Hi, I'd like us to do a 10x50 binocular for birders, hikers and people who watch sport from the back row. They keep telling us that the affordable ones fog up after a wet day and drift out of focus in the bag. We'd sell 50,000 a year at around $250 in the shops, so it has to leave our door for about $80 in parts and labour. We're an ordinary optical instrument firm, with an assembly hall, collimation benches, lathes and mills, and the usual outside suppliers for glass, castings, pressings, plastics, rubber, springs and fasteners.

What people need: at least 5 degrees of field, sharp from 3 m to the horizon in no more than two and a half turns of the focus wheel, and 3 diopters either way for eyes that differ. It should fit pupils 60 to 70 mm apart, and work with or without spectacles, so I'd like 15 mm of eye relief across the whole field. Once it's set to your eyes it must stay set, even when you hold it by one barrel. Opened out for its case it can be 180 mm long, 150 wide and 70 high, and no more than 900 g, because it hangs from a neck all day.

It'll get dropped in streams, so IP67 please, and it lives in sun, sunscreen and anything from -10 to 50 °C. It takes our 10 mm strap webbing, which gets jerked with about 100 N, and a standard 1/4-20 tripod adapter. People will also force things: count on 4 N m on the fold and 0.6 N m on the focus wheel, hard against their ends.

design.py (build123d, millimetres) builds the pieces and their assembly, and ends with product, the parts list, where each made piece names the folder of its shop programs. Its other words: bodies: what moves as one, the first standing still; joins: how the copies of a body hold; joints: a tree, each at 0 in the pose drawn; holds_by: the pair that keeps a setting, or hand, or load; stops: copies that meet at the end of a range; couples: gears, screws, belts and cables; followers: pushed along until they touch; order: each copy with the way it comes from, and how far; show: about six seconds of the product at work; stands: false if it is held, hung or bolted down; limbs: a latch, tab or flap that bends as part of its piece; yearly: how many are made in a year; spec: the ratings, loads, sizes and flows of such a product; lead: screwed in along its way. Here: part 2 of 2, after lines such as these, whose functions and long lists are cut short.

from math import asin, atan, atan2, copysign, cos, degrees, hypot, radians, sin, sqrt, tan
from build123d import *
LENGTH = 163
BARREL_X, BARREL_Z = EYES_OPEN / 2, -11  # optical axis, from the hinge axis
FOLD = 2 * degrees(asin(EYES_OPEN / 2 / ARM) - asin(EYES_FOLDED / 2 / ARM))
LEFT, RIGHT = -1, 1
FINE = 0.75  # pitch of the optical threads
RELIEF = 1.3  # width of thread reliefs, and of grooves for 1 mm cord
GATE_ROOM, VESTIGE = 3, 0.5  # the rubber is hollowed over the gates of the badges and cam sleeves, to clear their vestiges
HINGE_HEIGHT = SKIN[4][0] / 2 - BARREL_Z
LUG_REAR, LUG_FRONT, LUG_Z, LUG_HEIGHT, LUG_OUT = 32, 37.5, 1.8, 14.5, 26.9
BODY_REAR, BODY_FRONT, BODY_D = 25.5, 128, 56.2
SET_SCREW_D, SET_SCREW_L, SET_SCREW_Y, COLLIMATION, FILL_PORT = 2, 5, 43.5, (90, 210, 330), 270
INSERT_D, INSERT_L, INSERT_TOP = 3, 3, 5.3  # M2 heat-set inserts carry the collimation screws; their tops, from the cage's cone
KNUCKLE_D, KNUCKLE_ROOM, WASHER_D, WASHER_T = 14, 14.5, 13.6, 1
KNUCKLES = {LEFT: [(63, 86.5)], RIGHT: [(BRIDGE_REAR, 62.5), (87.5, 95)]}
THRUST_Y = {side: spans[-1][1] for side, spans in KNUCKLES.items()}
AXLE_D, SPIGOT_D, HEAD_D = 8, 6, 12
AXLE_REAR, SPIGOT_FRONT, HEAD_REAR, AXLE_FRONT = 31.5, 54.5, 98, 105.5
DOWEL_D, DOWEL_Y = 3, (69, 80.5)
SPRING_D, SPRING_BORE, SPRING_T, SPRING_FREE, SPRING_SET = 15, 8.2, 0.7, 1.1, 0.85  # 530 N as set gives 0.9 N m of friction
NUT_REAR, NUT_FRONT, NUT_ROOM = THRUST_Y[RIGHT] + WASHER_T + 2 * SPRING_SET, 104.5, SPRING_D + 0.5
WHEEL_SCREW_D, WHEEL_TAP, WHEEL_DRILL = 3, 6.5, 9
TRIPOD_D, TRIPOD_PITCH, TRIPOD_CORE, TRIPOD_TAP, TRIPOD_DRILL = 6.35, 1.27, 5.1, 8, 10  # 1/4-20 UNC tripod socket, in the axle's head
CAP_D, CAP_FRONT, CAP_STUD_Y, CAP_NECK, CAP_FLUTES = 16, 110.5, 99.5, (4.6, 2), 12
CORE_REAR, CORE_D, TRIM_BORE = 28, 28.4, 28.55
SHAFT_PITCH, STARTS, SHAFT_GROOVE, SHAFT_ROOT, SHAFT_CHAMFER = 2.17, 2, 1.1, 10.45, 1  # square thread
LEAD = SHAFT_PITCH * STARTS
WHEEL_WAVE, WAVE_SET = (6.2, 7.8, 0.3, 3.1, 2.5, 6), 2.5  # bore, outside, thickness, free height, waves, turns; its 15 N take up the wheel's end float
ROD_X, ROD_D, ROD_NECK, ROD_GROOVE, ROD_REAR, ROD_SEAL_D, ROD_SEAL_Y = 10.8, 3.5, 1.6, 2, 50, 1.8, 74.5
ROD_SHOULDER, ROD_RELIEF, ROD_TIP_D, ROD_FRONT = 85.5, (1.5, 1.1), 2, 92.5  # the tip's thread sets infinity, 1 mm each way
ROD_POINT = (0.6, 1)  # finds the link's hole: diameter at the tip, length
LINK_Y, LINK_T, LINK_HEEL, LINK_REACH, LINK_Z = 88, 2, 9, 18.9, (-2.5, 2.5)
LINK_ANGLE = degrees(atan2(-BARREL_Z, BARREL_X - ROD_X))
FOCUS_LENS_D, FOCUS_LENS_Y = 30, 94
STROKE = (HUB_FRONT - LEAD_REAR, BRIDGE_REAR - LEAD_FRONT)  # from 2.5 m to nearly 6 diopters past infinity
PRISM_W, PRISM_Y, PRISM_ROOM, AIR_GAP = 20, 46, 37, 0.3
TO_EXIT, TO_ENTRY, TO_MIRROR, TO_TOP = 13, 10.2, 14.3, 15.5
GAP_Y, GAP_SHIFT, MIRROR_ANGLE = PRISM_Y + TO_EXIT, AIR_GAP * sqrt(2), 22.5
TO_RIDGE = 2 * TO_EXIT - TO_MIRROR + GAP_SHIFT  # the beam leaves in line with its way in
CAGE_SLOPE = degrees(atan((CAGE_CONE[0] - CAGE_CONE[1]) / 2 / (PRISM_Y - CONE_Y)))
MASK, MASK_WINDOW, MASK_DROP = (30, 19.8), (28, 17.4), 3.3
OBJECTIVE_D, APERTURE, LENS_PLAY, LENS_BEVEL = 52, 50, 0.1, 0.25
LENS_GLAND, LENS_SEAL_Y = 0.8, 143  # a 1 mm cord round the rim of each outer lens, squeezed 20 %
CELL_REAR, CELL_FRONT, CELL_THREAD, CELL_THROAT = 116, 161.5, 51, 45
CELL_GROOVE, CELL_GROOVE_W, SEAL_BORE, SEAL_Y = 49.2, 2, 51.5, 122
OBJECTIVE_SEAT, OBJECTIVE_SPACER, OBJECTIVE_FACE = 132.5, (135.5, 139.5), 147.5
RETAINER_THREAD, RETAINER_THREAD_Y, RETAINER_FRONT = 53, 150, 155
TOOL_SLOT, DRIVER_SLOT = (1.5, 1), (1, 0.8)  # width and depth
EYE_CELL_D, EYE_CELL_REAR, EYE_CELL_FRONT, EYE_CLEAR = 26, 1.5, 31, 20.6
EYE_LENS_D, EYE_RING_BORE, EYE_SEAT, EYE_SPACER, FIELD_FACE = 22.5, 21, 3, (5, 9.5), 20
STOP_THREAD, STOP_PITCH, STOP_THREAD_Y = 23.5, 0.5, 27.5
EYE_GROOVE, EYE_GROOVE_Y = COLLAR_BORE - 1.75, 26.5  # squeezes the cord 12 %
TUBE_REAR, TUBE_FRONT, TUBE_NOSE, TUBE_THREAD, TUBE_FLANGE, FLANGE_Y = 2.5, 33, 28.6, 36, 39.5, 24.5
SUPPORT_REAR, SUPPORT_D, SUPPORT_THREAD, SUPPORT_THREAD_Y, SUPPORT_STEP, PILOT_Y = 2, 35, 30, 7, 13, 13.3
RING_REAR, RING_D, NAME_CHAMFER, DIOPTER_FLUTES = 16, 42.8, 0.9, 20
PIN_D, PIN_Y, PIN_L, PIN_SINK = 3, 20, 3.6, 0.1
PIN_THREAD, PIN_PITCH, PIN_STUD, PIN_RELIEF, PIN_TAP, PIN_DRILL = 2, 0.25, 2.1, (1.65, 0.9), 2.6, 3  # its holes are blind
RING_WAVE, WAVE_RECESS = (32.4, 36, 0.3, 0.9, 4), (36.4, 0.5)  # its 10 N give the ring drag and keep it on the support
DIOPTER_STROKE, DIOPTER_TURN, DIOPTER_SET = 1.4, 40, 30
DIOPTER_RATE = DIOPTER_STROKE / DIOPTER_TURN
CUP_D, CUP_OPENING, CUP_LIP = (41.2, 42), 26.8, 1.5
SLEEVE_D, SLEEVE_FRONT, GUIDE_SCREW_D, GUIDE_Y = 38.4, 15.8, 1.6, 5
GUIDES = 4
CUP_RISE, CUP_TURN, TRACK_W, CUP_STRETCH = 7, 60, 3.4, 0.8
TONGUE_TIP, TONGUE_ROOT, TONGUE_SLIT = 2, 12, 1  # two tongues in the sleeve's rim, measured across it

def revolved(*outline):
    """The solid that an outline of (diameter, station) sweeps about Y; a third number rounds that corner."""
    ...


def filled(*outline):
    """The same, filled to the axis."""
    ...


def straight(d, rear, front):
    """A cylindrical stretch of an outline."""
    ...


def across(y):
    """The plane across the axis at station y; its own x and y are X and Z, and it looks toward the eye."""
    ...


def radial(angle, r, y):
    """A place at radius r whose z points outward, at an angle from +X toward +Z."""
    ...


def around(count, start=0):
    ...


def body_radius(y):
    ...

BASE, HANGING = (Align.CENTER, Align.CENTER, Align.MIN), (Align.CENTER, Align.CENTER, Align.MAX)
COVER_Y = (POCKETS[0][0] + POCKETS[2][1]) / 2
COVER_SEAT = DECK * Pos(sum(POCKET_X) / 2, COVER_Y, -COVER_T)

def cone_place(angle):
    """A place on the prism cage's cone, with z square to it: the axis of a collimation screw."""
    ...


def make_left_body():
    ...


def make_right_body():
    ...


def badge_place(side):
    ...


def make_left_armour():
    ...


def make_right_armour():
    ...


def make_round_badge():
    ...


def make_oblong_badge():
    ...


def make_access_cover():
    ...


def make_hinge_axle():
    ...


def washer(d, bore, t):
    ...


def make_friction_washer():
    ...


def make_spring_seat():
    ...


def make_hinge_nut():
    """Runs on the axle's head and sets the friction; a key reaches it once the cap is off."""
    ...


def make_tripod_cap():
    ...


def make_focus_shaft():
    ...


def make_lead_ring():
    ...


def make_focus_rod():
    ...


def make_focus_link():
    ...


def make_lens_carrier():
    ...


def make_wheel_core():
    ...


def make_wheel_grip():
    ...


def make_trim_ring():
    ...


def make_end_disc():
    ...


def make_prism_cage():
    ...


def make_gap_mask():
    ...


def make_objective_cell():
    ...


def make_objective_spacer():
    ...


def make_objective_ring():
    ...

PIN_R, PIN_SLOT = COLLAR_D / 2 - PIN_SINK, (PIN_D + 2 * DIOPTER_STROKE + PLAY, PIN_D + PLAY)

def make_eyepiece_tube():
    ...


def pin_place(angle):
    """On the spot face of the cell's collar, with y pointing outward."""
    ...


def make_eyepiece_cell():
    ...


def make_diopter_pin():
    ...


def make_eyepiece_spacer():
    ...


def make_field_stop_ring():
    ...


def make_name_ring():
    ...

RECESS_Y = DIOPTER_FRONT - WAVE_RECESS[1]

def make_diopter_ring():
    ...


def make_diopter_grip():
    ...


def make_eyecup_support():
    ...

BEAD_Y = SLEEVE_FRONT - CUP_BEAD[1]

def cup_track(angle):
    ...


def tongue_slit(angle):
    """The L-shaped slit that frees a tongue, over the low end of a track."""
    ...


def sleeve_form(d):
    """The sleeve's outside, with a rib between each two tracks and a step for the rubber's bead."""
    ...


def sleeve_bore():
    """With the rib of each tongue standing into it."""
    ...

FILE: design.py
def make_cam_sleeve():
    with BuildPart() as sleeve:
        add(sleeve_form(SLEEVE_D))
        add(sleeve_bore(), mode=Mode.SUBTRACT)
        add([*map(cup_track, around(GUIDES)), *map(tongue_slit, around(2))], mode=Mode.SUBTRACT)
    return sleeve.part

def make_eyecup():
    with BuildPart() as cup:
        add(filled((CUP_D[0], 0), (CUP_D[1], SLEEVE_FRONT)))
        fillet(cup.edges().sort_by(Axis.Y)[0], 2.2)
        add([filled((CUP_OPENING + 0.6, 0), *straight(CUP_OPENING, 0.3, CUP_LIP)), sleeve_form(SLEEVE_D - CUP_STRETCH)], mode=Mode.SUBTRACT)
        with Locations(*[radial(angle, SLEEVE_D / 2 + 0.2 + VESTIGE, BEAD_Y - 0.5) for angle in around(GUIDES)]):  # room for the sleeve's gate, whichever way the cup goes on
            Cylinder(GATE_ROOM / 2, 2, align=HANGING, mode=Mode.SUBTRACT)
    return cup.part


# ---------------------------------------------------------------- bought parts

def lens(d, rear, front, rear_bulge, front_bulge):
    """Glass with a flat rim between two stations; a negative bulge is hollow."""
    clear = d / 2 - 1
    with BuildPart() as glass:
        with BuildSketch():
            with BuildLine():
                TangentArc((0, rear - rear_bulge), (clear, rear), tangent=(1, 0))
                Polyline((clear, rear), (d / 2 - LENS_BEVEL, rear), (d / 2, rear + LENS_BEVEL), (d / 2, front), (clear, front))
                TangentArc((0, front + front_bulge), (clear, front), tangent=(1, 0))
                Line((0, rear - rear_bulge), (0, front + front_bulge))
            make_face()
        revolve(axis=Axis.Y)
    return glass.part


def make_roof_prism():
    with BuildPart() as prism:
        with BuildSketch(Plane.YZ.shift_origin((0, GAP_Y, 0))):
            Polygon((-TO_EXIT, -TO_EXIT), (TO_TOP, TO_TOP), (-TO_EXIT, TO_TOP), align=None)
        extrude(amount=PRISM_W / 2, both=True)
        for side in (LEFT, RIGHT):
            split(bisect_by=Plane(Pos(0, GAP_Y, TO_RIDGE) * Rot(-MIRROR_ANGLE, 0, 0) * Rot(0, side * 45, 0)), keep=Keep.BOTTOM)
    return prism.part


def make_half_penta():
    slope, heel, tip = tan(radians(MIRROR_ANGLE)), 9, TO_EXIT - 0.2
    with BuildPart() as prism:
        with BuildSketch(Plane.YZ.shift_origin((0, GAP_Y + GAP_SHIFT, 0))):
            Polygon((-heel, -TO_MIRROR - slope * heel), (TO_ENTRY, -TO_MIRROR + slope * TO_ENTRY), (TO_ENTRY, TO_ENTRY), (-tip, -tip), align=None)
        extrude(amount=PRISM_W / 2, both=True)
        add(filled(*straight(PRISM_ROOM, 0, LENGTH)), mode=Mode.INTERSECT)
    return prism.part


def make_disc_spring():
    """At its free height, from the edge of its bore."""
    rise = SPRING_FREE - SPRING_T
    return revolved((SPRING_BORE, 0), (SPRING_D, rise), (SPRING_D, SPRING_FREE), (SPRING_BORE, SPRING_T))


def wave_washer(bore, outside, t, free, waves):
    """At its free height, about its middle plane."""
    swing = (free - t) / 2
    rims = [Edge.make_spline([Vector(d / 2 * cos(a), swing * cos(waves * a) - t / 2, d / 2 * sin(a)) for a in map(radians, around(8 * waves))], periodic=True)
            for d in (bore, outside)]
    return Solid.extrude(Face.make_surface_from_curves(*rims), (0, t, 0))


def wave_spring(bore, outside, t, free, waves, turns):
    """One strip coiled crest to crest, at its free height, about its middle plane; each turn climbs over its last half wave."""
    pitch, steps = free / turns, round(8 * waves)
    swing, marks = (pitch - t) / 2 - 0.005, range(-1, turns * steps - 2)

    def point(d, k):
        climb, a = k // steps + max(k % steps - steps + 4, 0) / 4, radians(360 * k / steps)
        return Vector(d / 2 * cos(a), pitch * (min(max(climb, 0), turns - 1) + (1 - turns) / 2) - swing * cos(waves * a) - t / 2, d / 2 * sin(a))

    rims = [Edge.make_spline([point(d, k) for k in marks], parameters=list(marks)) for d in (bore, outside)]
    return Solid.extrude(Face.make_surface_from_curves(*rims), (0, t, 0))


def o_ring(bore, cord):
    with BuildPart() as seal:
        Torus((bore + cord) / 2, cord / 2)
    return seal.part


def screw(d, length, head_d, head_h, edge):
    with BuildPart() as part:
        Cylinder(head_d / 2, head_h, align=BASE)
        fillet(part.edges().sort_by(Axis.Z)[-1], edge)
        with Locations((0, 0, -length)):
            Cylinder(d / 2, length, align=BASE)
    return part.part


def pin(d, bottom, top, point):
    with BuildPart() as part:
        with Locations((0, 0, bottom)):
            Cylinder(d / 2, top - bottom, align=BASE)
        chamfer(part.edges().sort_by(Axis.Z)[0], point)
    return part.part


def heat_set_insert():
    with BuildPart() as part:
        Cylinder(INSERT_D / 2, INSERT_L, align=HANGING)
        Hole(SET_SCREW_D / 2)
    return part.part


def facing_eye(y):
    """A place on the axis at station y whose z points to the eye."""
    return Location(across(y))


if __name__ == "__main__":
    hinge = Pos(0, 0, HINGE_HEIGHT)
    barrels = left, right = [hinge * Pos(side * BARREL_X, 0, BARREL_Z) for side in (LEFT, RIGHT)]
    rods = [hinge * Pos(side * ROD_X, 0, 0) for side in (LEFT, RIGHT)]
    cells = [left, right * Pos(0, DIOPTER_SET * DIOPTER_RATE, 0)]
    diopter = right * Rot(0, -DIOPTER_SET, 0)
    mask_place = Location(Plane((0, GAP_Y, 0), x_dir=(0, 1, 1), z_dir=(0, 1, -1))) * Pos(-MASK_DROP, 0, 0)
    springs = hinge * Pos(0, NUT_REAR - SPRING_SET, 0)
    cups = [barrel * Rot(0, CUP_TURN / 2, 0) for barrel in barrels]

    def pair(piece, places=barrels):
        return [place * piece for place in places]

    def on_barrels(piece, places):
        return [barrel * place * piece for barrel in barrels for place in places]

    assembly = Compound(children=[
        hinge * make_left_body(),  # Left body-1
        hinge * make_right_body(),  # Right body-1
        hinge * make_left_armour(),  # Left armour-1
        hinge * make_right_armour(),  # Right armour-1
        hinge * badge_place(LEFT) * make_round_badge(),  # Round badge-1
        hinge * badge_place(RIGHT) * make_oblong_badge(),  # Oblong badge-1
        *pair(make_access_cover(), [hinge * Pos(0, 2 * COVER_Y, 0) * Rot(0, 0, 180) * COVER_SEAT, hinge * COVER_SEAT]),  # Access cover
        hinge * make_hinge_axle(),  # Hinge axle-1
        *pair(pin(DOWEL_D, 0, KNUCKLE_D, 0.3), [hinge * Pos(0, y, -KNUCKLE_D / 2) for y in DOWEL_Y]),  # Axle pin
        hinge * facing_eye(THRUST_Y[LEFT] + WASHER_T) * make_friction_washer(),  # Friction washer-1
        hinge * facing_eye(THRUST_Y[RIGHT] + WASHER_T) * make_spring_seat(),  # Spring seat-1
        *pair(make_disc_spring(), [springs * Rot(180, 0, 0), springs]),  # Disc spring
        hinge * make_hinge_nut(),  # Hinge nut-1
        hinge * make_tripod_cap(),  # Tripod cap-1
        hinge * Pos(0, SPIGOT_FRONT - WAVE_SET / 2, 0) * wave_spring(*WHEEL_WAVE),  # Wave washer-1
        hinge * make_focus_shaft(),  # Focus shaft-1
        hinge * make_lead_ring(),  # Lead ring-1
        hinge * make_wheel_core(),  # Wheel core-1
        hinge * make_trim_ring(),  # Trim ring-1
        hinge * make_wheel_grip(),  # Wheel grip-1
        hinge * facing_eye(CORE_REAR) * make_end_disc(),  # End disc-1
        hinge * facing_eye(AXLE_REAR) * washer(9, 3.2, 0.8),  # Wheel washer-1
        hinge * facing_eye(AXLE_REAR - 0.8) * screw(WHEEL_SCREW_D, 6, 5.6, 2.4, 1.2),  # Wheel screw-1
        *pair(make_focus_rod(), rods),  # Focus rod
        *pair(facing_eye(ROD_SEAL_Y + RELIEF / 2) * o_ring(ROD_SEAL_D, 1), rods),  # Rod seal
        *pair(make_focus_link(), [rods[0] * facing_eye(LINK_Y) * Rot(0, 180, 0), rods[1] * facing_eye(LINK_Y + LINK_T)]),  # Focus link

        *pair(make_lens_carrier(), [left * Rot(0, -LINK_ANGLE, 0), right * Rot(0, LINK_ANGLE + 180, 0)]),  # Lens carrier
        *pair(lens(FOCUS_LENS_D, FOCUS_LENS_Y, FOCUS_LENS_Y + 3, -1.9, 0.5)),  # Focus lens
        *pair(make_prism_cage()),  # Prism cage
        *pair(make_roof_prism()),  # Roof prism
        *pair(mask_place * make_gap_mask()),  # Gap mask
        *pair(make_half_penta()),  # Half penta
        *on_barrels(heat_set_insert(), [cone_place(angle) * Pos(0, 0, INSERT_TOP) for angle in COLLIMATION]),  # Collimation insert
        *on_barrels(pin(SET_SCREW_D, -SET_SCREW_L, 0, 0.25), [cone_place(angle) * Pos(0, 0, SET_SCREW_L) for angle in COLLIMATION]),  # Collimation screw
        *on_barrels(pin(SET_SCREW_D, -4, 0, 0.25), [radial(FILL_PORT, body_radius(SET_SCREW_Y) - 0.1, SET_SCREW_Y)]),  # Fill plug
        *pair(make_objective_cell()),  # Objective cell
        *pair(facing_eye(SEAL_Y + CELL_GROOVE_W / 2) * o_ring(49, 1.5)),  # Objective seal
        *pair(facing_eye(LENS_SEAL_Y + RELIEF / 2) * o_ring(OBJECTIVE_D, 1)),  # Front glass seal
        *pair(lens(OBJECTIVE_D, OBJECTIVE_SEAT, OBJECTIVE_SPACER[0], -2, 4)),  # Objective single
        *pair(make_objective_spacer()),  # Objective spacer
        *pair(lens(OBJECTIVE_D, OBJECTIVE_SPACER[1], OBJECTIVE_FACE, -0.6, 4.5)),  # Objective doublet
        *pair(make_objective_ring()),  # Objective ring
        *pair(make_eyepiece_tube()),  # Eyepiece tube
        *pair(make_eyepiece_cell(), cells),  # Eyepiece cell
        *pair(facing_eye(EYE_GROOVE_Y + RELIEF / 2) * o_ring(27.5, 1), cells),  # Eyepiece seal
        *pair(facing_eye(EYE_SEAT + RELIEF / 2) * o_ring(EYE_LENS_D, 1), cells),  # Rear glass seal
        *pair(lens(EYE_LENS_D, EYE_SEAT, EYE_SPACER[0], 1.2, 2.4), cells),  # Eye lens
        *pair(make_eyepiece_spacer(), cells),  # Eyepiece spacer
        *pair(lens(EYE_LENS_D, EYE_SPACER[1], FIELD_FACE, 1.4, 0.1), cells),  # Field doublet
        *pair(make_field_stop_ring(), cells),  # Field stop ring
        *pair(make_diopter_pin(), [cells[1] * pin_place(angle) for angle in around(2)]),  # Diopter pin
        left * make_name_ring(),  # Name ring-1
        diopter * make_diopter_ring(),  # Diopter ring-1
        diopter * make_diopter_grip(),  # Diopter grip-1
        right * Pos(0, (RECESS_Y + FLANGE_Y) / 2, 0) * wave_washer(*RING_WAVE),  # Diopter spring-1
        *pair(make_eyecup_support()),  # Eyecup support
        *pair(make_cam_sleeve(), cups),  # Cam sleeve
        *on_barrels(screw(GUIDE_SCREW_D, 3, 3, 1.6, 0.15), [radial(angle, SUPPORT_D / 2, GUIDE_Y) for angle in around(GUIDES)]),  # Guide screw
        *pair(make_eyecup(), cups),  # Eyecup
    ])


def made(name, material, finish, *threads):
    return {name: {"folder": name.lower().replace(" ", "_"), "material": material, "finish": finish, **({"threads": threads} if threads else {})}}


def thread(male, d, pitch, rear, front, x=0.0, z=0.0):
    return {"male": male, "d": d, "pitch": pitch, "from": [x, rear, z], "to": [x, front, z]}


def body_threads(side):
    return [thread(False, d, FINE, rear, front, side * BARREL_X, BARREL_Z) for d, rear, front in ((TUBE_THREAD, BODY_REAR, TUBE_FRONT), (CELL_THREAD, CELL_REAR, SEAL_Y))]


def glass(name):
    return {"bought": name, "finish": "clear", "material": "glass"}


def both(*names):
    return [f"{name}-{k}" for name in names for k in (1, 2)]


def stainless(name):
    return {"bought": name, "material": "stainless steel 304", "finish": "steel"}


def spring(name):
    return {"bought": name, "material": "stainless spring steel 301", "finish": "steel", "flexible": True}


def half(k):
    """One telescope (1 is the left, 2 the right): its joins, the steps that build it, and those that close it once it is set and collimated."""
    hand = ("Left", "Right")[k - 1]
    body, armour = f"{hand} body-1", f"{hand} armour-1"

    def screws(name, angles):
        return [f"{name}-{(k - 1) * len(angles) + n + 1}" for n in range(len(angles))]

    cemented = [("Roof prism", "Prism cage"), ("Half penta", "Prism cage"), ("Gap mask", "Roof prism"), ("Focus lens", "Lens carrier"),
                ("Focus link", "Lens carrier")]  # the link last of all, through the hatch, when the rod has drawn it into line
    locked = [("Focus rod", "Focus link"), ("Objective ring", "Objective cell"), ("Field stop ring", "Eyepiece cell"), ("Eyecup support", "Eyepiece tube")]
    joins = [[f"{a}-{k}", f"{b}-{k}", "glue"] for a, b in cemented + locked]  # two-part epoxy
    joins += [[f"Prism cage-{k}", body, "glue"]]  # once collimated, cement is run round its seat through the fill port
    joins += [[f"{name}-{k}", body, "glue"] for name in ("Access cover", "Eyepiece tube", "Fill plug")]  # sealant
    for insert, copy in zip(screws("Collimation insert", COLLIMATION), screws("Collimation screw", COLLIMATION)):
        joins += [[insert, body, "press"], [copy, insert, "glue"]]  # set hot; sealant then fills the hole over screw and insert
    joins += [[copy, f"Eyecup support-{k}", "glue"] for copy in screws("Guide screw", around(GUIDES))]  # two-part epoxy
    joins += [[armour, body, "glue"], [armour, f"Objective cell-{k}", "glue"]]
    joins += [[f"Eyecup-{k}", f"Cam sleeve-{k}", "press"]]  # stretched on, keyed by ribs and hooked by its bead

    def put(name, way):
        return {"put": [f"{name}-{k}"], "from": way, "travel": 60}

    def drive(name, angles, lean=0):
        return [{"put": [copy], "from": [cos(radians(a)), tan(radians(lean)), sin(radians(a))], "travel": 8} for copy, a in zip(screws(name, angles), angles)]

    def group(name, steps, way):
        return [{"group": f"{hand} {name}", "steps": steps}, {"put": [f"@{hand} {name}"], "from": way, "travel": 130}]

    prisms = group("prisms", [put(name, AHEAD) for name in ("Prism cage", "Roof prism", "Gap mask", "Half penta")], AHEAD)
    carrier = group("carrier", [put("Lens carrier", AHEAD), put("Focus lens", AHEAD)], AHEAD)
    stack = ("Objective cell", "Objective single", "Objective spacer", "Front glass seal", "Objective doublet", "Objective ring")
    objective = group("objective", [*[put(name, AHEAD) for name in stack], put("Objective seal", BEHIND)], AHEAD)
    cell = group("cell", [put(name, AHEAD) for name in CELL_GROUP], AHEAD)
    eyepiece = group("eyepiece", [put("Eyepiece tube", BEHIND), *cell], BEHIND)  # tightened by its key slots, before the rings cover them
    rings = [{"put": ["Name ring-1"], "from": BEHIND, "travel": 40}]
    if hand == "Right":
        rings = [*[{"put": [copy], "from": BEHIND, "travel": 40} for copy in ("Diopter spring-1", "Diopter ring-1")],
                 *[{"put": [f"Diopter pin-{n}"], "from": [way, 0, 0], "travel": 12} for n, way in ((1, 1), (2, -1))],
                 {"put": ["Diopter grip-1"], "from": BEHIND, "travel": 40}]
    cup = [put("Eyecup support", BEHIND), put("Cam sleeve", BEHIND), *drive("Guide screw", around(GUIDES)), put("Eyecup", BEHIND)]
    steps = [{"put": [body]}, *drive("Collimation insert", COLLIMATION, CAGE_SLOPE), *prisms, *drive("Collimation screw", COLLIMATION, CAGE_SLOPE),
             *carrier, *objective, *eyepiece, *rings, *cup, put("Focus link", ABOVE)]
    return joins, steps, [put("Access cover", ABOVE), *drive("Fill plug", [FILL_PORT]), {"put": [armour], "from": AHEAD, "travel": 170}]  # opened at its slit and stretched on


def tongue(k, side, way):
    """One of the two click tongues of a cam sleeve, which bends outward about its root."""
    root = Vector(way * sqrt((SUPPORT_D / 2 + 0.75) ** 2 - TONGUE_ROOT ** 2), BEAD_Y, way * TONGUE_ROOT)
    corners = [root.X - way * 1.5, BEAD_Y - TONGUE_SLIT / 2, way * (TONGUE_TIP - TONGUE_SLIT / 2)], [way * CUP_D[0] / 2, RING_REAR, root.Z]
    return {"name": f"cup {k} tongue {'a' if way > 0 else 'b'}", "of": f"Cam sleeve-{k}", "box": [list(map(min, *corners)), list(map(max, *corners))],
            "at": list(Vector(AXES[side]) + root.rotate(Axis.Y, CUP_TURN / 2)), "axis": BEHIND, "range": [0, 4]}


AHEAD, BEHIND, ABOVE, BELOW = [0, 1, 0], [0, -1, 0], [0, 0, 1], [0, 0, -1]
POLYCARBONATE = "PC"
ALUMINIUM, BRASS, ACETAL, ANODISED = "aluminium 6061-T6", "brass C360", "acetal (POM)", "black anodised"
RUBBER, BLACK = ("rubber CR", "black rubber"), "black plastic"  # chloroprene bears sun, ozone and grease
CELL_GROUP = ("Eyepiece cell", "Rear glass seal", "Eye lens", "Eyepiece spacer", "Field doublet", "Field stop ring", "Eyepiece seal")
(left_joins, left_steps, left_closing), (right_joins, right_steps, right_closing) = half(1), half(2)
AXES = {side: [side * BARREL_X, 0, HINGE_HEIGHT + BARREL_Z] for side in (LEFT, RIGHT)}
HANDS = ((1, "left", LEFT), (2, "right", RIGHT))
HINGE = [0, KNUCKLES[LEFT][0][0], HINGE_HEIGHT]
TONGUES = [(k, tongue(k, side, way)) for k, _, side in HANDS for way in (1, -1)]
FOCUS_TURN = [travel * 360 / LEAD for travel in STROKE]
DIOPTER_RANGE = [-DIOPTER_TURN - DIOPTER_SET, DIOPTER_TURN - DIOPTER_SET]
FOCUS_GROUP = ("Focus rod", "Rod seal", "Focus link", "Lens carrier", "Focus lens")
FIXED_GROUP = ("Access cover", "Prism cage", "Roof prism", "Gap mask", "Half penta", "Fill plug", "Objective cell", "Objective seal", "Objective single",
               "Objective spacer", "Objective doublet", "Objective ring", "Front glass seal", "Eyepiece tube", "Eyecup support")
SCREW_COUNTS = (("Collimation insert", len(COLLIMATION)), ("Collimation screw", len(COLLIMATION)), ("Guide screw", GUIDES))  # in each half

product = {
    "name": "10x50 roof prism binoculars",
    "yearly": 50000,
    "pieces": {
        **made("Left body", POLYCARBONATE, BLACK, *body_threads(LEFT)),
        **made("Right body", POLYCARBONATE, BLACK, *body_threads(RIGHT)),
        **made("Left armour", *RUBBER),
        **made("Right armour", *RUBBER),
        **made("Round badge", "ABS", BLACK),
        **made("Oblong badge", "ABS", BLACK),
        **made("Access cover", POLYCARBONATE, BLACK),
        **made("Hinge axle", BRASS, "brass", thread(True, HEAD_D, FINE, HEAD_REAR, AXLE_FRONT), thread(False, TRIPOD_D, TRIPOD_PITCH, AXLE_FRONT - TRIPOD_TAP, AXLE_FRONT)),
        **made("Friction washer", "phosphor bronze", "bronze"),
        **made("Spring seat", "phosphor bronze", "bronze"),
        **made("Hinge nut", BRASS, "black", thread(False, HEAD_D, FINE, NUT_REAR, NUT_FRONT)),
        **made("Tripod cap", "ABS", BLACK, thread(True, TRIPOD_D, TRIPOD_PITCH, CAP_STUD_Y, AXLE_FRONT - CAP_NECK[1])),
        **made("Focus shaft", BRASS, "brass"),
        **made("Lead ring", BRASS, "brass"),
        **made("Wheel core", "ABS", BLACK),
        **made("Trim ring", ALUMINIUM, "#f0902e anodised"),
        **made("Wheel grip", *RUBBER),
        **made("End disc", "aluminium 5052-H32", ANODISED),
        **made("Focus rod", BRASS, "brass", thread(True, ROD_TIP_D, 0.4, LINK_Y, ROD_FRONT - ROD_POINT[1])),
        **made("Focus link", "brass C260", "brass", {"male": False, "d": ROD_TIP_D, "pitch": 0.4, "from": [0, 0, 0], "to": [0, 0, LINK_T]}),
        **made("Lens carrier", POLYCARBONATE, BLACK),
        **made("Prism cage", POLYCARBONATE, BLACK),
        **made("Gap mask", "aluminium 5052-H32", ANODISED),
        **made("Objective cell", ALUMINIUM, ANODISED, thread(True, CELL_THREAD, FINE, CELL_REAR, SEAL_Y), thread(False, RETAINER_THREAD, FINE, RETAINER_THREAD_Y, CELL_FRONT)),
        **made("Objective spacer", ALUMINIUM, ANODISED),
        **made("Objective ring", ALUMINIUM, ANODISED, thread(True, RETAINER_THREAD, FINE, RETAINER_THREAD_Y, RETAINER_FRONT - TOOL_SLOT[1])),
        **made("Eyepiece tube", ALUMINIUM, ANODISED, thread(True, SUPPORT_THREAD, FINE, SUPPORT_THREAD_Y, PILOT_Y - RELIEF), thread(True, TUBE_THREAD, FINE, BODY_REAR + RELIEF, TUBE_FRONT)),
        **made("Eyepiece cell", ALUMINIUM, ANODISED, thread(False, STOP_THREAD, STOP_PITCH, STOP_THREAD_Y, EYE_CELL_FRONT),
               *[{"male": False, "d": PIN_THREAD, "pitch": PIN_PITCH, "from": [side * PIN_R, PIN_Y, 0], "to": [side * (PIN_R - PIN_STUD), PIN_Y, 0]} for side in (LEFT, RIGHT)]),
        **made("Diopter pin", BRASS, "brass", thread(True, PIN_THREAD, PIN_PITCH, -PIN_STUD, -PIN_RELIEF[1])),
        **made("Eyepiece spacer", ALUMINIUM, ANODISED),
        **made("Field stop ring", ALUMINIUM, ANODISED, thread(True, STOP_THREAD, STOP_PITCH, STOP_THREAD_Y, EYE_CELL_FRONT)),
        **made("Name ring", ALUMINIUM, ANODISED),
        **made("Diopter ring", ACETAL, BLACK),
        **made("Diopter grip", *RUBBER),
        **made("Eyecup support", ALUMINIUM, ANODISED, thread(False, SUPPORT_THREAD, FINE, SUPPORT_THREAD_Y, PILOT_Y - RELIEF)),
        **made("Cam sleeve", ACETAL, BLACK),
        **made("Eyecup", *RUBBER),
        "Objective doublet": glass("coated achromat 52 mm, f 160"),
        "Objective single": glass("coated meniscus lens 52 mm, f 310"),
        "Focus lens": glass("coated negative lens 30 mm, f -140"),
        "Roof prism": glass("Schmidt roof prism 20 mm, BaK-4, phase coated"),
        "Half penta": glass("half-penta prism 20 mm, BaK-4, mirrored"),
        "Eye lens": glass("coated biconvex lens 22.5 mm, f 25"),
        "Field doublet": glass("coated achromat 22.5 mm, f 58"),
        "Objective seal": {"bought": "ORING 49x1.5"},
        "Front glass seal": {"bought": "ORING 52x1"},
        "Rear glass seal": {"bought": "ORING 22.5x1"},
        "Eyepiece seal": {"bought": "ORING 27.5x1"},
        "Rod seal": {"bought": "ORING 1.8x1"},
        "Collimation insert": {"bought": "INSERT M2x3"},
        "Collimation screw": stainless("ISO4026 M2x5"),
        "Fill plug": stainless("ISO4026 M2x4"),
        "Guide screw": stainless("ISO4762 M1.6x3"),
        "Axle pin": stainless("ISO2338 3x14"),
        "Wheel screw": stainless("ISO7045 M3x6"),
        "Wheel washer": stainless("large washer 3.2 x 9 x 0.8"),
        "Disc spring": spring("disc spring 15 x 8.2 x 0.7, 1.1 high"),
        "Wave washer": spring("crest-to-crest wave spring 6.2 x 7.8 x 0.3, 6 turns, 3.1 high"),
        "Diopter spring": spring("wave spring washer 32.4 x 36 x 0.3, 0.9 high"),
    },
    "bodies": {
        "left half": ["Left body-1"],
        "right half": ["Right body-1", "Right armour-1", "Oblong badge-1", "Diopter spring-1", *[f"{name}-2" for name in FIXED_GROUP],
                       *[f"{name}-{count + k + 1}" for name, count in SCREW_COUNTS for k in range(count)]],
        "wheel": ["Focus shaft-1", "Wheel core-1", "Trim ring-1", "Wheel grip-1", "End disc-1"],
        "lead ring": ["Lead ring-1"],
        "left focus lens": [f"{name}-1" for name in FOCUS_GROUP],
        "right focus lens": [f"{name}-2" for name in FOCUS_GROUP],
        "diopter ring": ["Diopter ring-1", "Diopter grip-1"],
        "right eyepiece": [*[f"{name}-2" for name in CELL_GROUP], *both("Diopter pin")],
        "left eyecup": ["Cam sleeve-1", "Eyecup-1"],
        "right eyecup": ["Cam sleeve-2", "Eyecup-2"],
    },
    "joins": [
        *left_joins, *right_joins,
        ["Round badge-1", "Left armour-1", "glue"], ["Oblong badge-1", "Right armour-1", "glue"],
        ["Hinge axle-1", "Left body-1", "press"], *[[copy, "Hinge axle-1", "press"] for copy in both("Axle pin")],
        ["Hinge nut-1", "Hinge axle-1", "glue"], ["Wheel screw-1", "Hinge axle-1", "glue"],  # two-part epoxy, which the ABS and polycarbonate beside them bear
        *[[f"{name}-1", "Wheel core-1", "glue"] for name in ("Trim ring", "Wheel grip", "End disc", "Focus shaft")],
        ["Eyepiece cell-1", "Eyepiece tube-1", "glue"], ["Name ring-1", "Eyepiece tube-1", "glue"],
        ["Diopter grip-1", "Diopter ring-1", "press"],  # stretched on over its lugs
        *[[copy, "Eyepiece cell-2", "glue"] for copy in both("Diopter pin")],  # two-part epoxy
    ],
    "joints": [
        {"name": "fold", "type": "hinge", "on": "left half", "moves": "right half", "at": HINGE, "axis": AHEAD, "range": [0, FOLD], "holds_by": ["Friction washer-1", "Right body-1"]},
        {"name": "focus", "type": "hinge", "on": "left half", "moves": "wheel", "at": HINGE, "axis": BEHIND, "range": FOCUS_TURN, "holds_by": ["Wave washer-1", "Focus shaft-1"]},
        {"name": "lead", "type": "slide", "on": "left half", "moves": "lead ring", "at": HINGE, "axis": AHEAD, "range": STROKE},
        *[{"name": f"{hand} lens", "type": "slide", "on": f"{hand} half", "moves": f"{hand} focus lens", "at": AXES[side], "axis": AHEAD, "range": STROKE,
           "holds_by": [f"Rod seal-{k}", f"{hand.title()} body-1"]} for k, hand, side in HANDS],
        {"name": "diopter", "type": "hinge", "on": "right half", "moves": "diopter ring", "at": AXES[RIGHT], "axis": BEHIND, "range": DIOPTER_RANGE,
         "holds_by": ["Diopter spring-1", "Diopter ring-1"]},
        {"name": "eyepiece", "type": "slide", "on": "right half", "moves": "right eyepiece", "at": AXES[RIGHT], "axis": AHEAD,
         "range": [angle * DIOPTER_RATE for angle in DIOPTER_RANGE], "holds_by": ["Eyepiece seal-2", "Eyepiece tube-2"]},
        *[{"name": f"{hand} cup", "type": "screw", "on": f"{hand} half", "moves": f"{hand} eyecup", "at": AXES[side], "axis": BEHIND, "range": [0, CUP_TURN],
           "pitch": CUP_RISE * 360 / CUP_TURN, "holds_by": [f"Cam sleeve-{k}", f"Eyecup support-{k}"]} for k, hand, side in HANDS],
    ],
    "limbs": [limb for _, limb in TONGUES],
    "stops": [
        *[{"joint": "fold", "at": angle, "between": ["Left body-1", "Right body-1"]} for angle in (0, FOLD)],
        *[{"joint": f"{hand} cup", "at": angle, "between": [f"Guide screw-{k * GUIDES}", f"Cam sleeve-{k}"]} for k, hand, _ in HANDS for angle in (0, CUP_TURN)],
        *[{"joint": "eyepiece", "at": angle * DIOPTER_RATE, "between": ["Diopter pin-1", "Eyepiece tube-2"]} for angle in DIOPTER_RANGE],
        {"joint": "focus", "at": FOCUS_TURN[0], "between": ["Lead ring-1", "Wheel core-1"]},
        {"joint": "focus", "at": FOCUS_TURN[1], "between": ["Lead ring-1", "Left body-1"]},
    ],
    "couples": [{"follows": "lead", "drive": "focus", "ratio": LEAD / 360, "between": ["Lead ring-1", "Focus shaft-1"], "starts": STARTS},
                *[{"follows": f"{hand} lens", "drive": "lead", "ratio": 1, "between": [f"Focus rod-{k}", "Lead ring-1"]} for k, hand, _ in HANDS],
                {"follows": "eyepiece", "drive": "diopter", "ratio": DIOPTER_RATE, "between": ["Diopter pin-1", "Diopter ring-1"]}],
    "followers": [{"joint": limb["name"], "between": [limb["name"], f"Eyecup support-{k}"], "toward": -1} for k, limb in TONGUES],
    "order": [
        *left_steps,
        {"put": ["Friction washer-1"], "from": [1, 0, 0], "travel": 20},
        {"group": "right half", "steps": right_steps},
        {"put": ["@right half"], "from": [1, 0, 0], "travel": 40},
        *[{"put": [copy], "from": AHEAD, "travel": 70} for copy in ("Spring seat-1", *both("Disc spring"))],
        {"put": ["Hinge axle-1"], "from": AHEAD, "travel": 135},
        {"put": both("Axle pin"), "from": BELOW, "travel": 50},
        {"put": ["Hinge nut-1"], "from": AHEAD, "travel": 70},
        {"put": ["Wave washer-1"], "from": BEHIND, "travel": 70},
        {"group": "focus drive", "steps": [
            {"put": ["Focus shaft-1"]},
            {"put": ["Lead ring-1"], "from": BEHIND, "travel": 25, "lead": LEAD, "at": HINGE},
            *[{"put": [f"Focus rod-{k}"], "from": [side, 0, 0], "travel": 10} for k, side in ((1, LEFT), (2, RIGHT))],
            {"put": both("Rod seal"), "from": AHEAD, "travel": 20}]},
        {"put": ["@focus drive"], "from": BEHIND, "travel": 95},  # for the last 3 mm each rod is screwed into its link
        *left_closing, *right_closing,
        {"group": "wheel", "steps": [{"put": [f"{name}-1"], "from": BEHIND, "travel": 30} for name in ("Wheel core", "Trim ring", "Wheel grip")]},
        {"put": ["@wheel"], "from": BEHIND, "travel": 60},
        *[{"put": [f"{name}-1"], "from": BEHIND, "travel": 40} for name in ("Wheel washer", "Wheel screw", "End disc")],
        {"put": ["Round badge-1", "Oblong badge-1"], "from": ABOVE, "travel": 10},
        {"put": ["Tripod cap-1"], "from": AHEAD, "travel": 65},
    ],

    "show": [
        {"move": {"left cup": CUP_TURN, "right cup": CUP_TURN}, "seconds": 1},
        {"move": {"fold": FOLD}, "seconds": 1.2},
        {"move": {"focus": FOCUS_TURN[0]}, "seconds": 1.8},
        {"move": {"diopter": DIOPTER_RANGE[0]}, "seconds": 0.8},
        {"move": {"fold": 0, "focus": 0, "diopter": 0, "left cup": 0, "right cup": 0}, "seconds": 1.5},
    ],
    "stands": False,
    "spec": {"size": [LENGTH, 135, 61], "grams": 806, "mates": [["Hinge axle-1", "1/4-20"]], "ip": 67,
             "work": [{"drive": "focus", "by": "finger", "out": "left lens", "travel": STROKE[1] - STROKE[0], "newtons": 5}],
             "loads": [{"on": "Right body-1", "newtons": 100, "way": [1, 0, 0],  # a jerk on the strap
                        "at": [BARREL_X + LUG_OUT - 1, (LUG_REAR + LUG_FRONT) / 2, HINGE_HEIGHT + BARREL_Z + LUG_Z]},
                       {"joint": "focus", "newton_metres": 0.6}, {"joint": "fold", "newton_metres": 4}]},
}
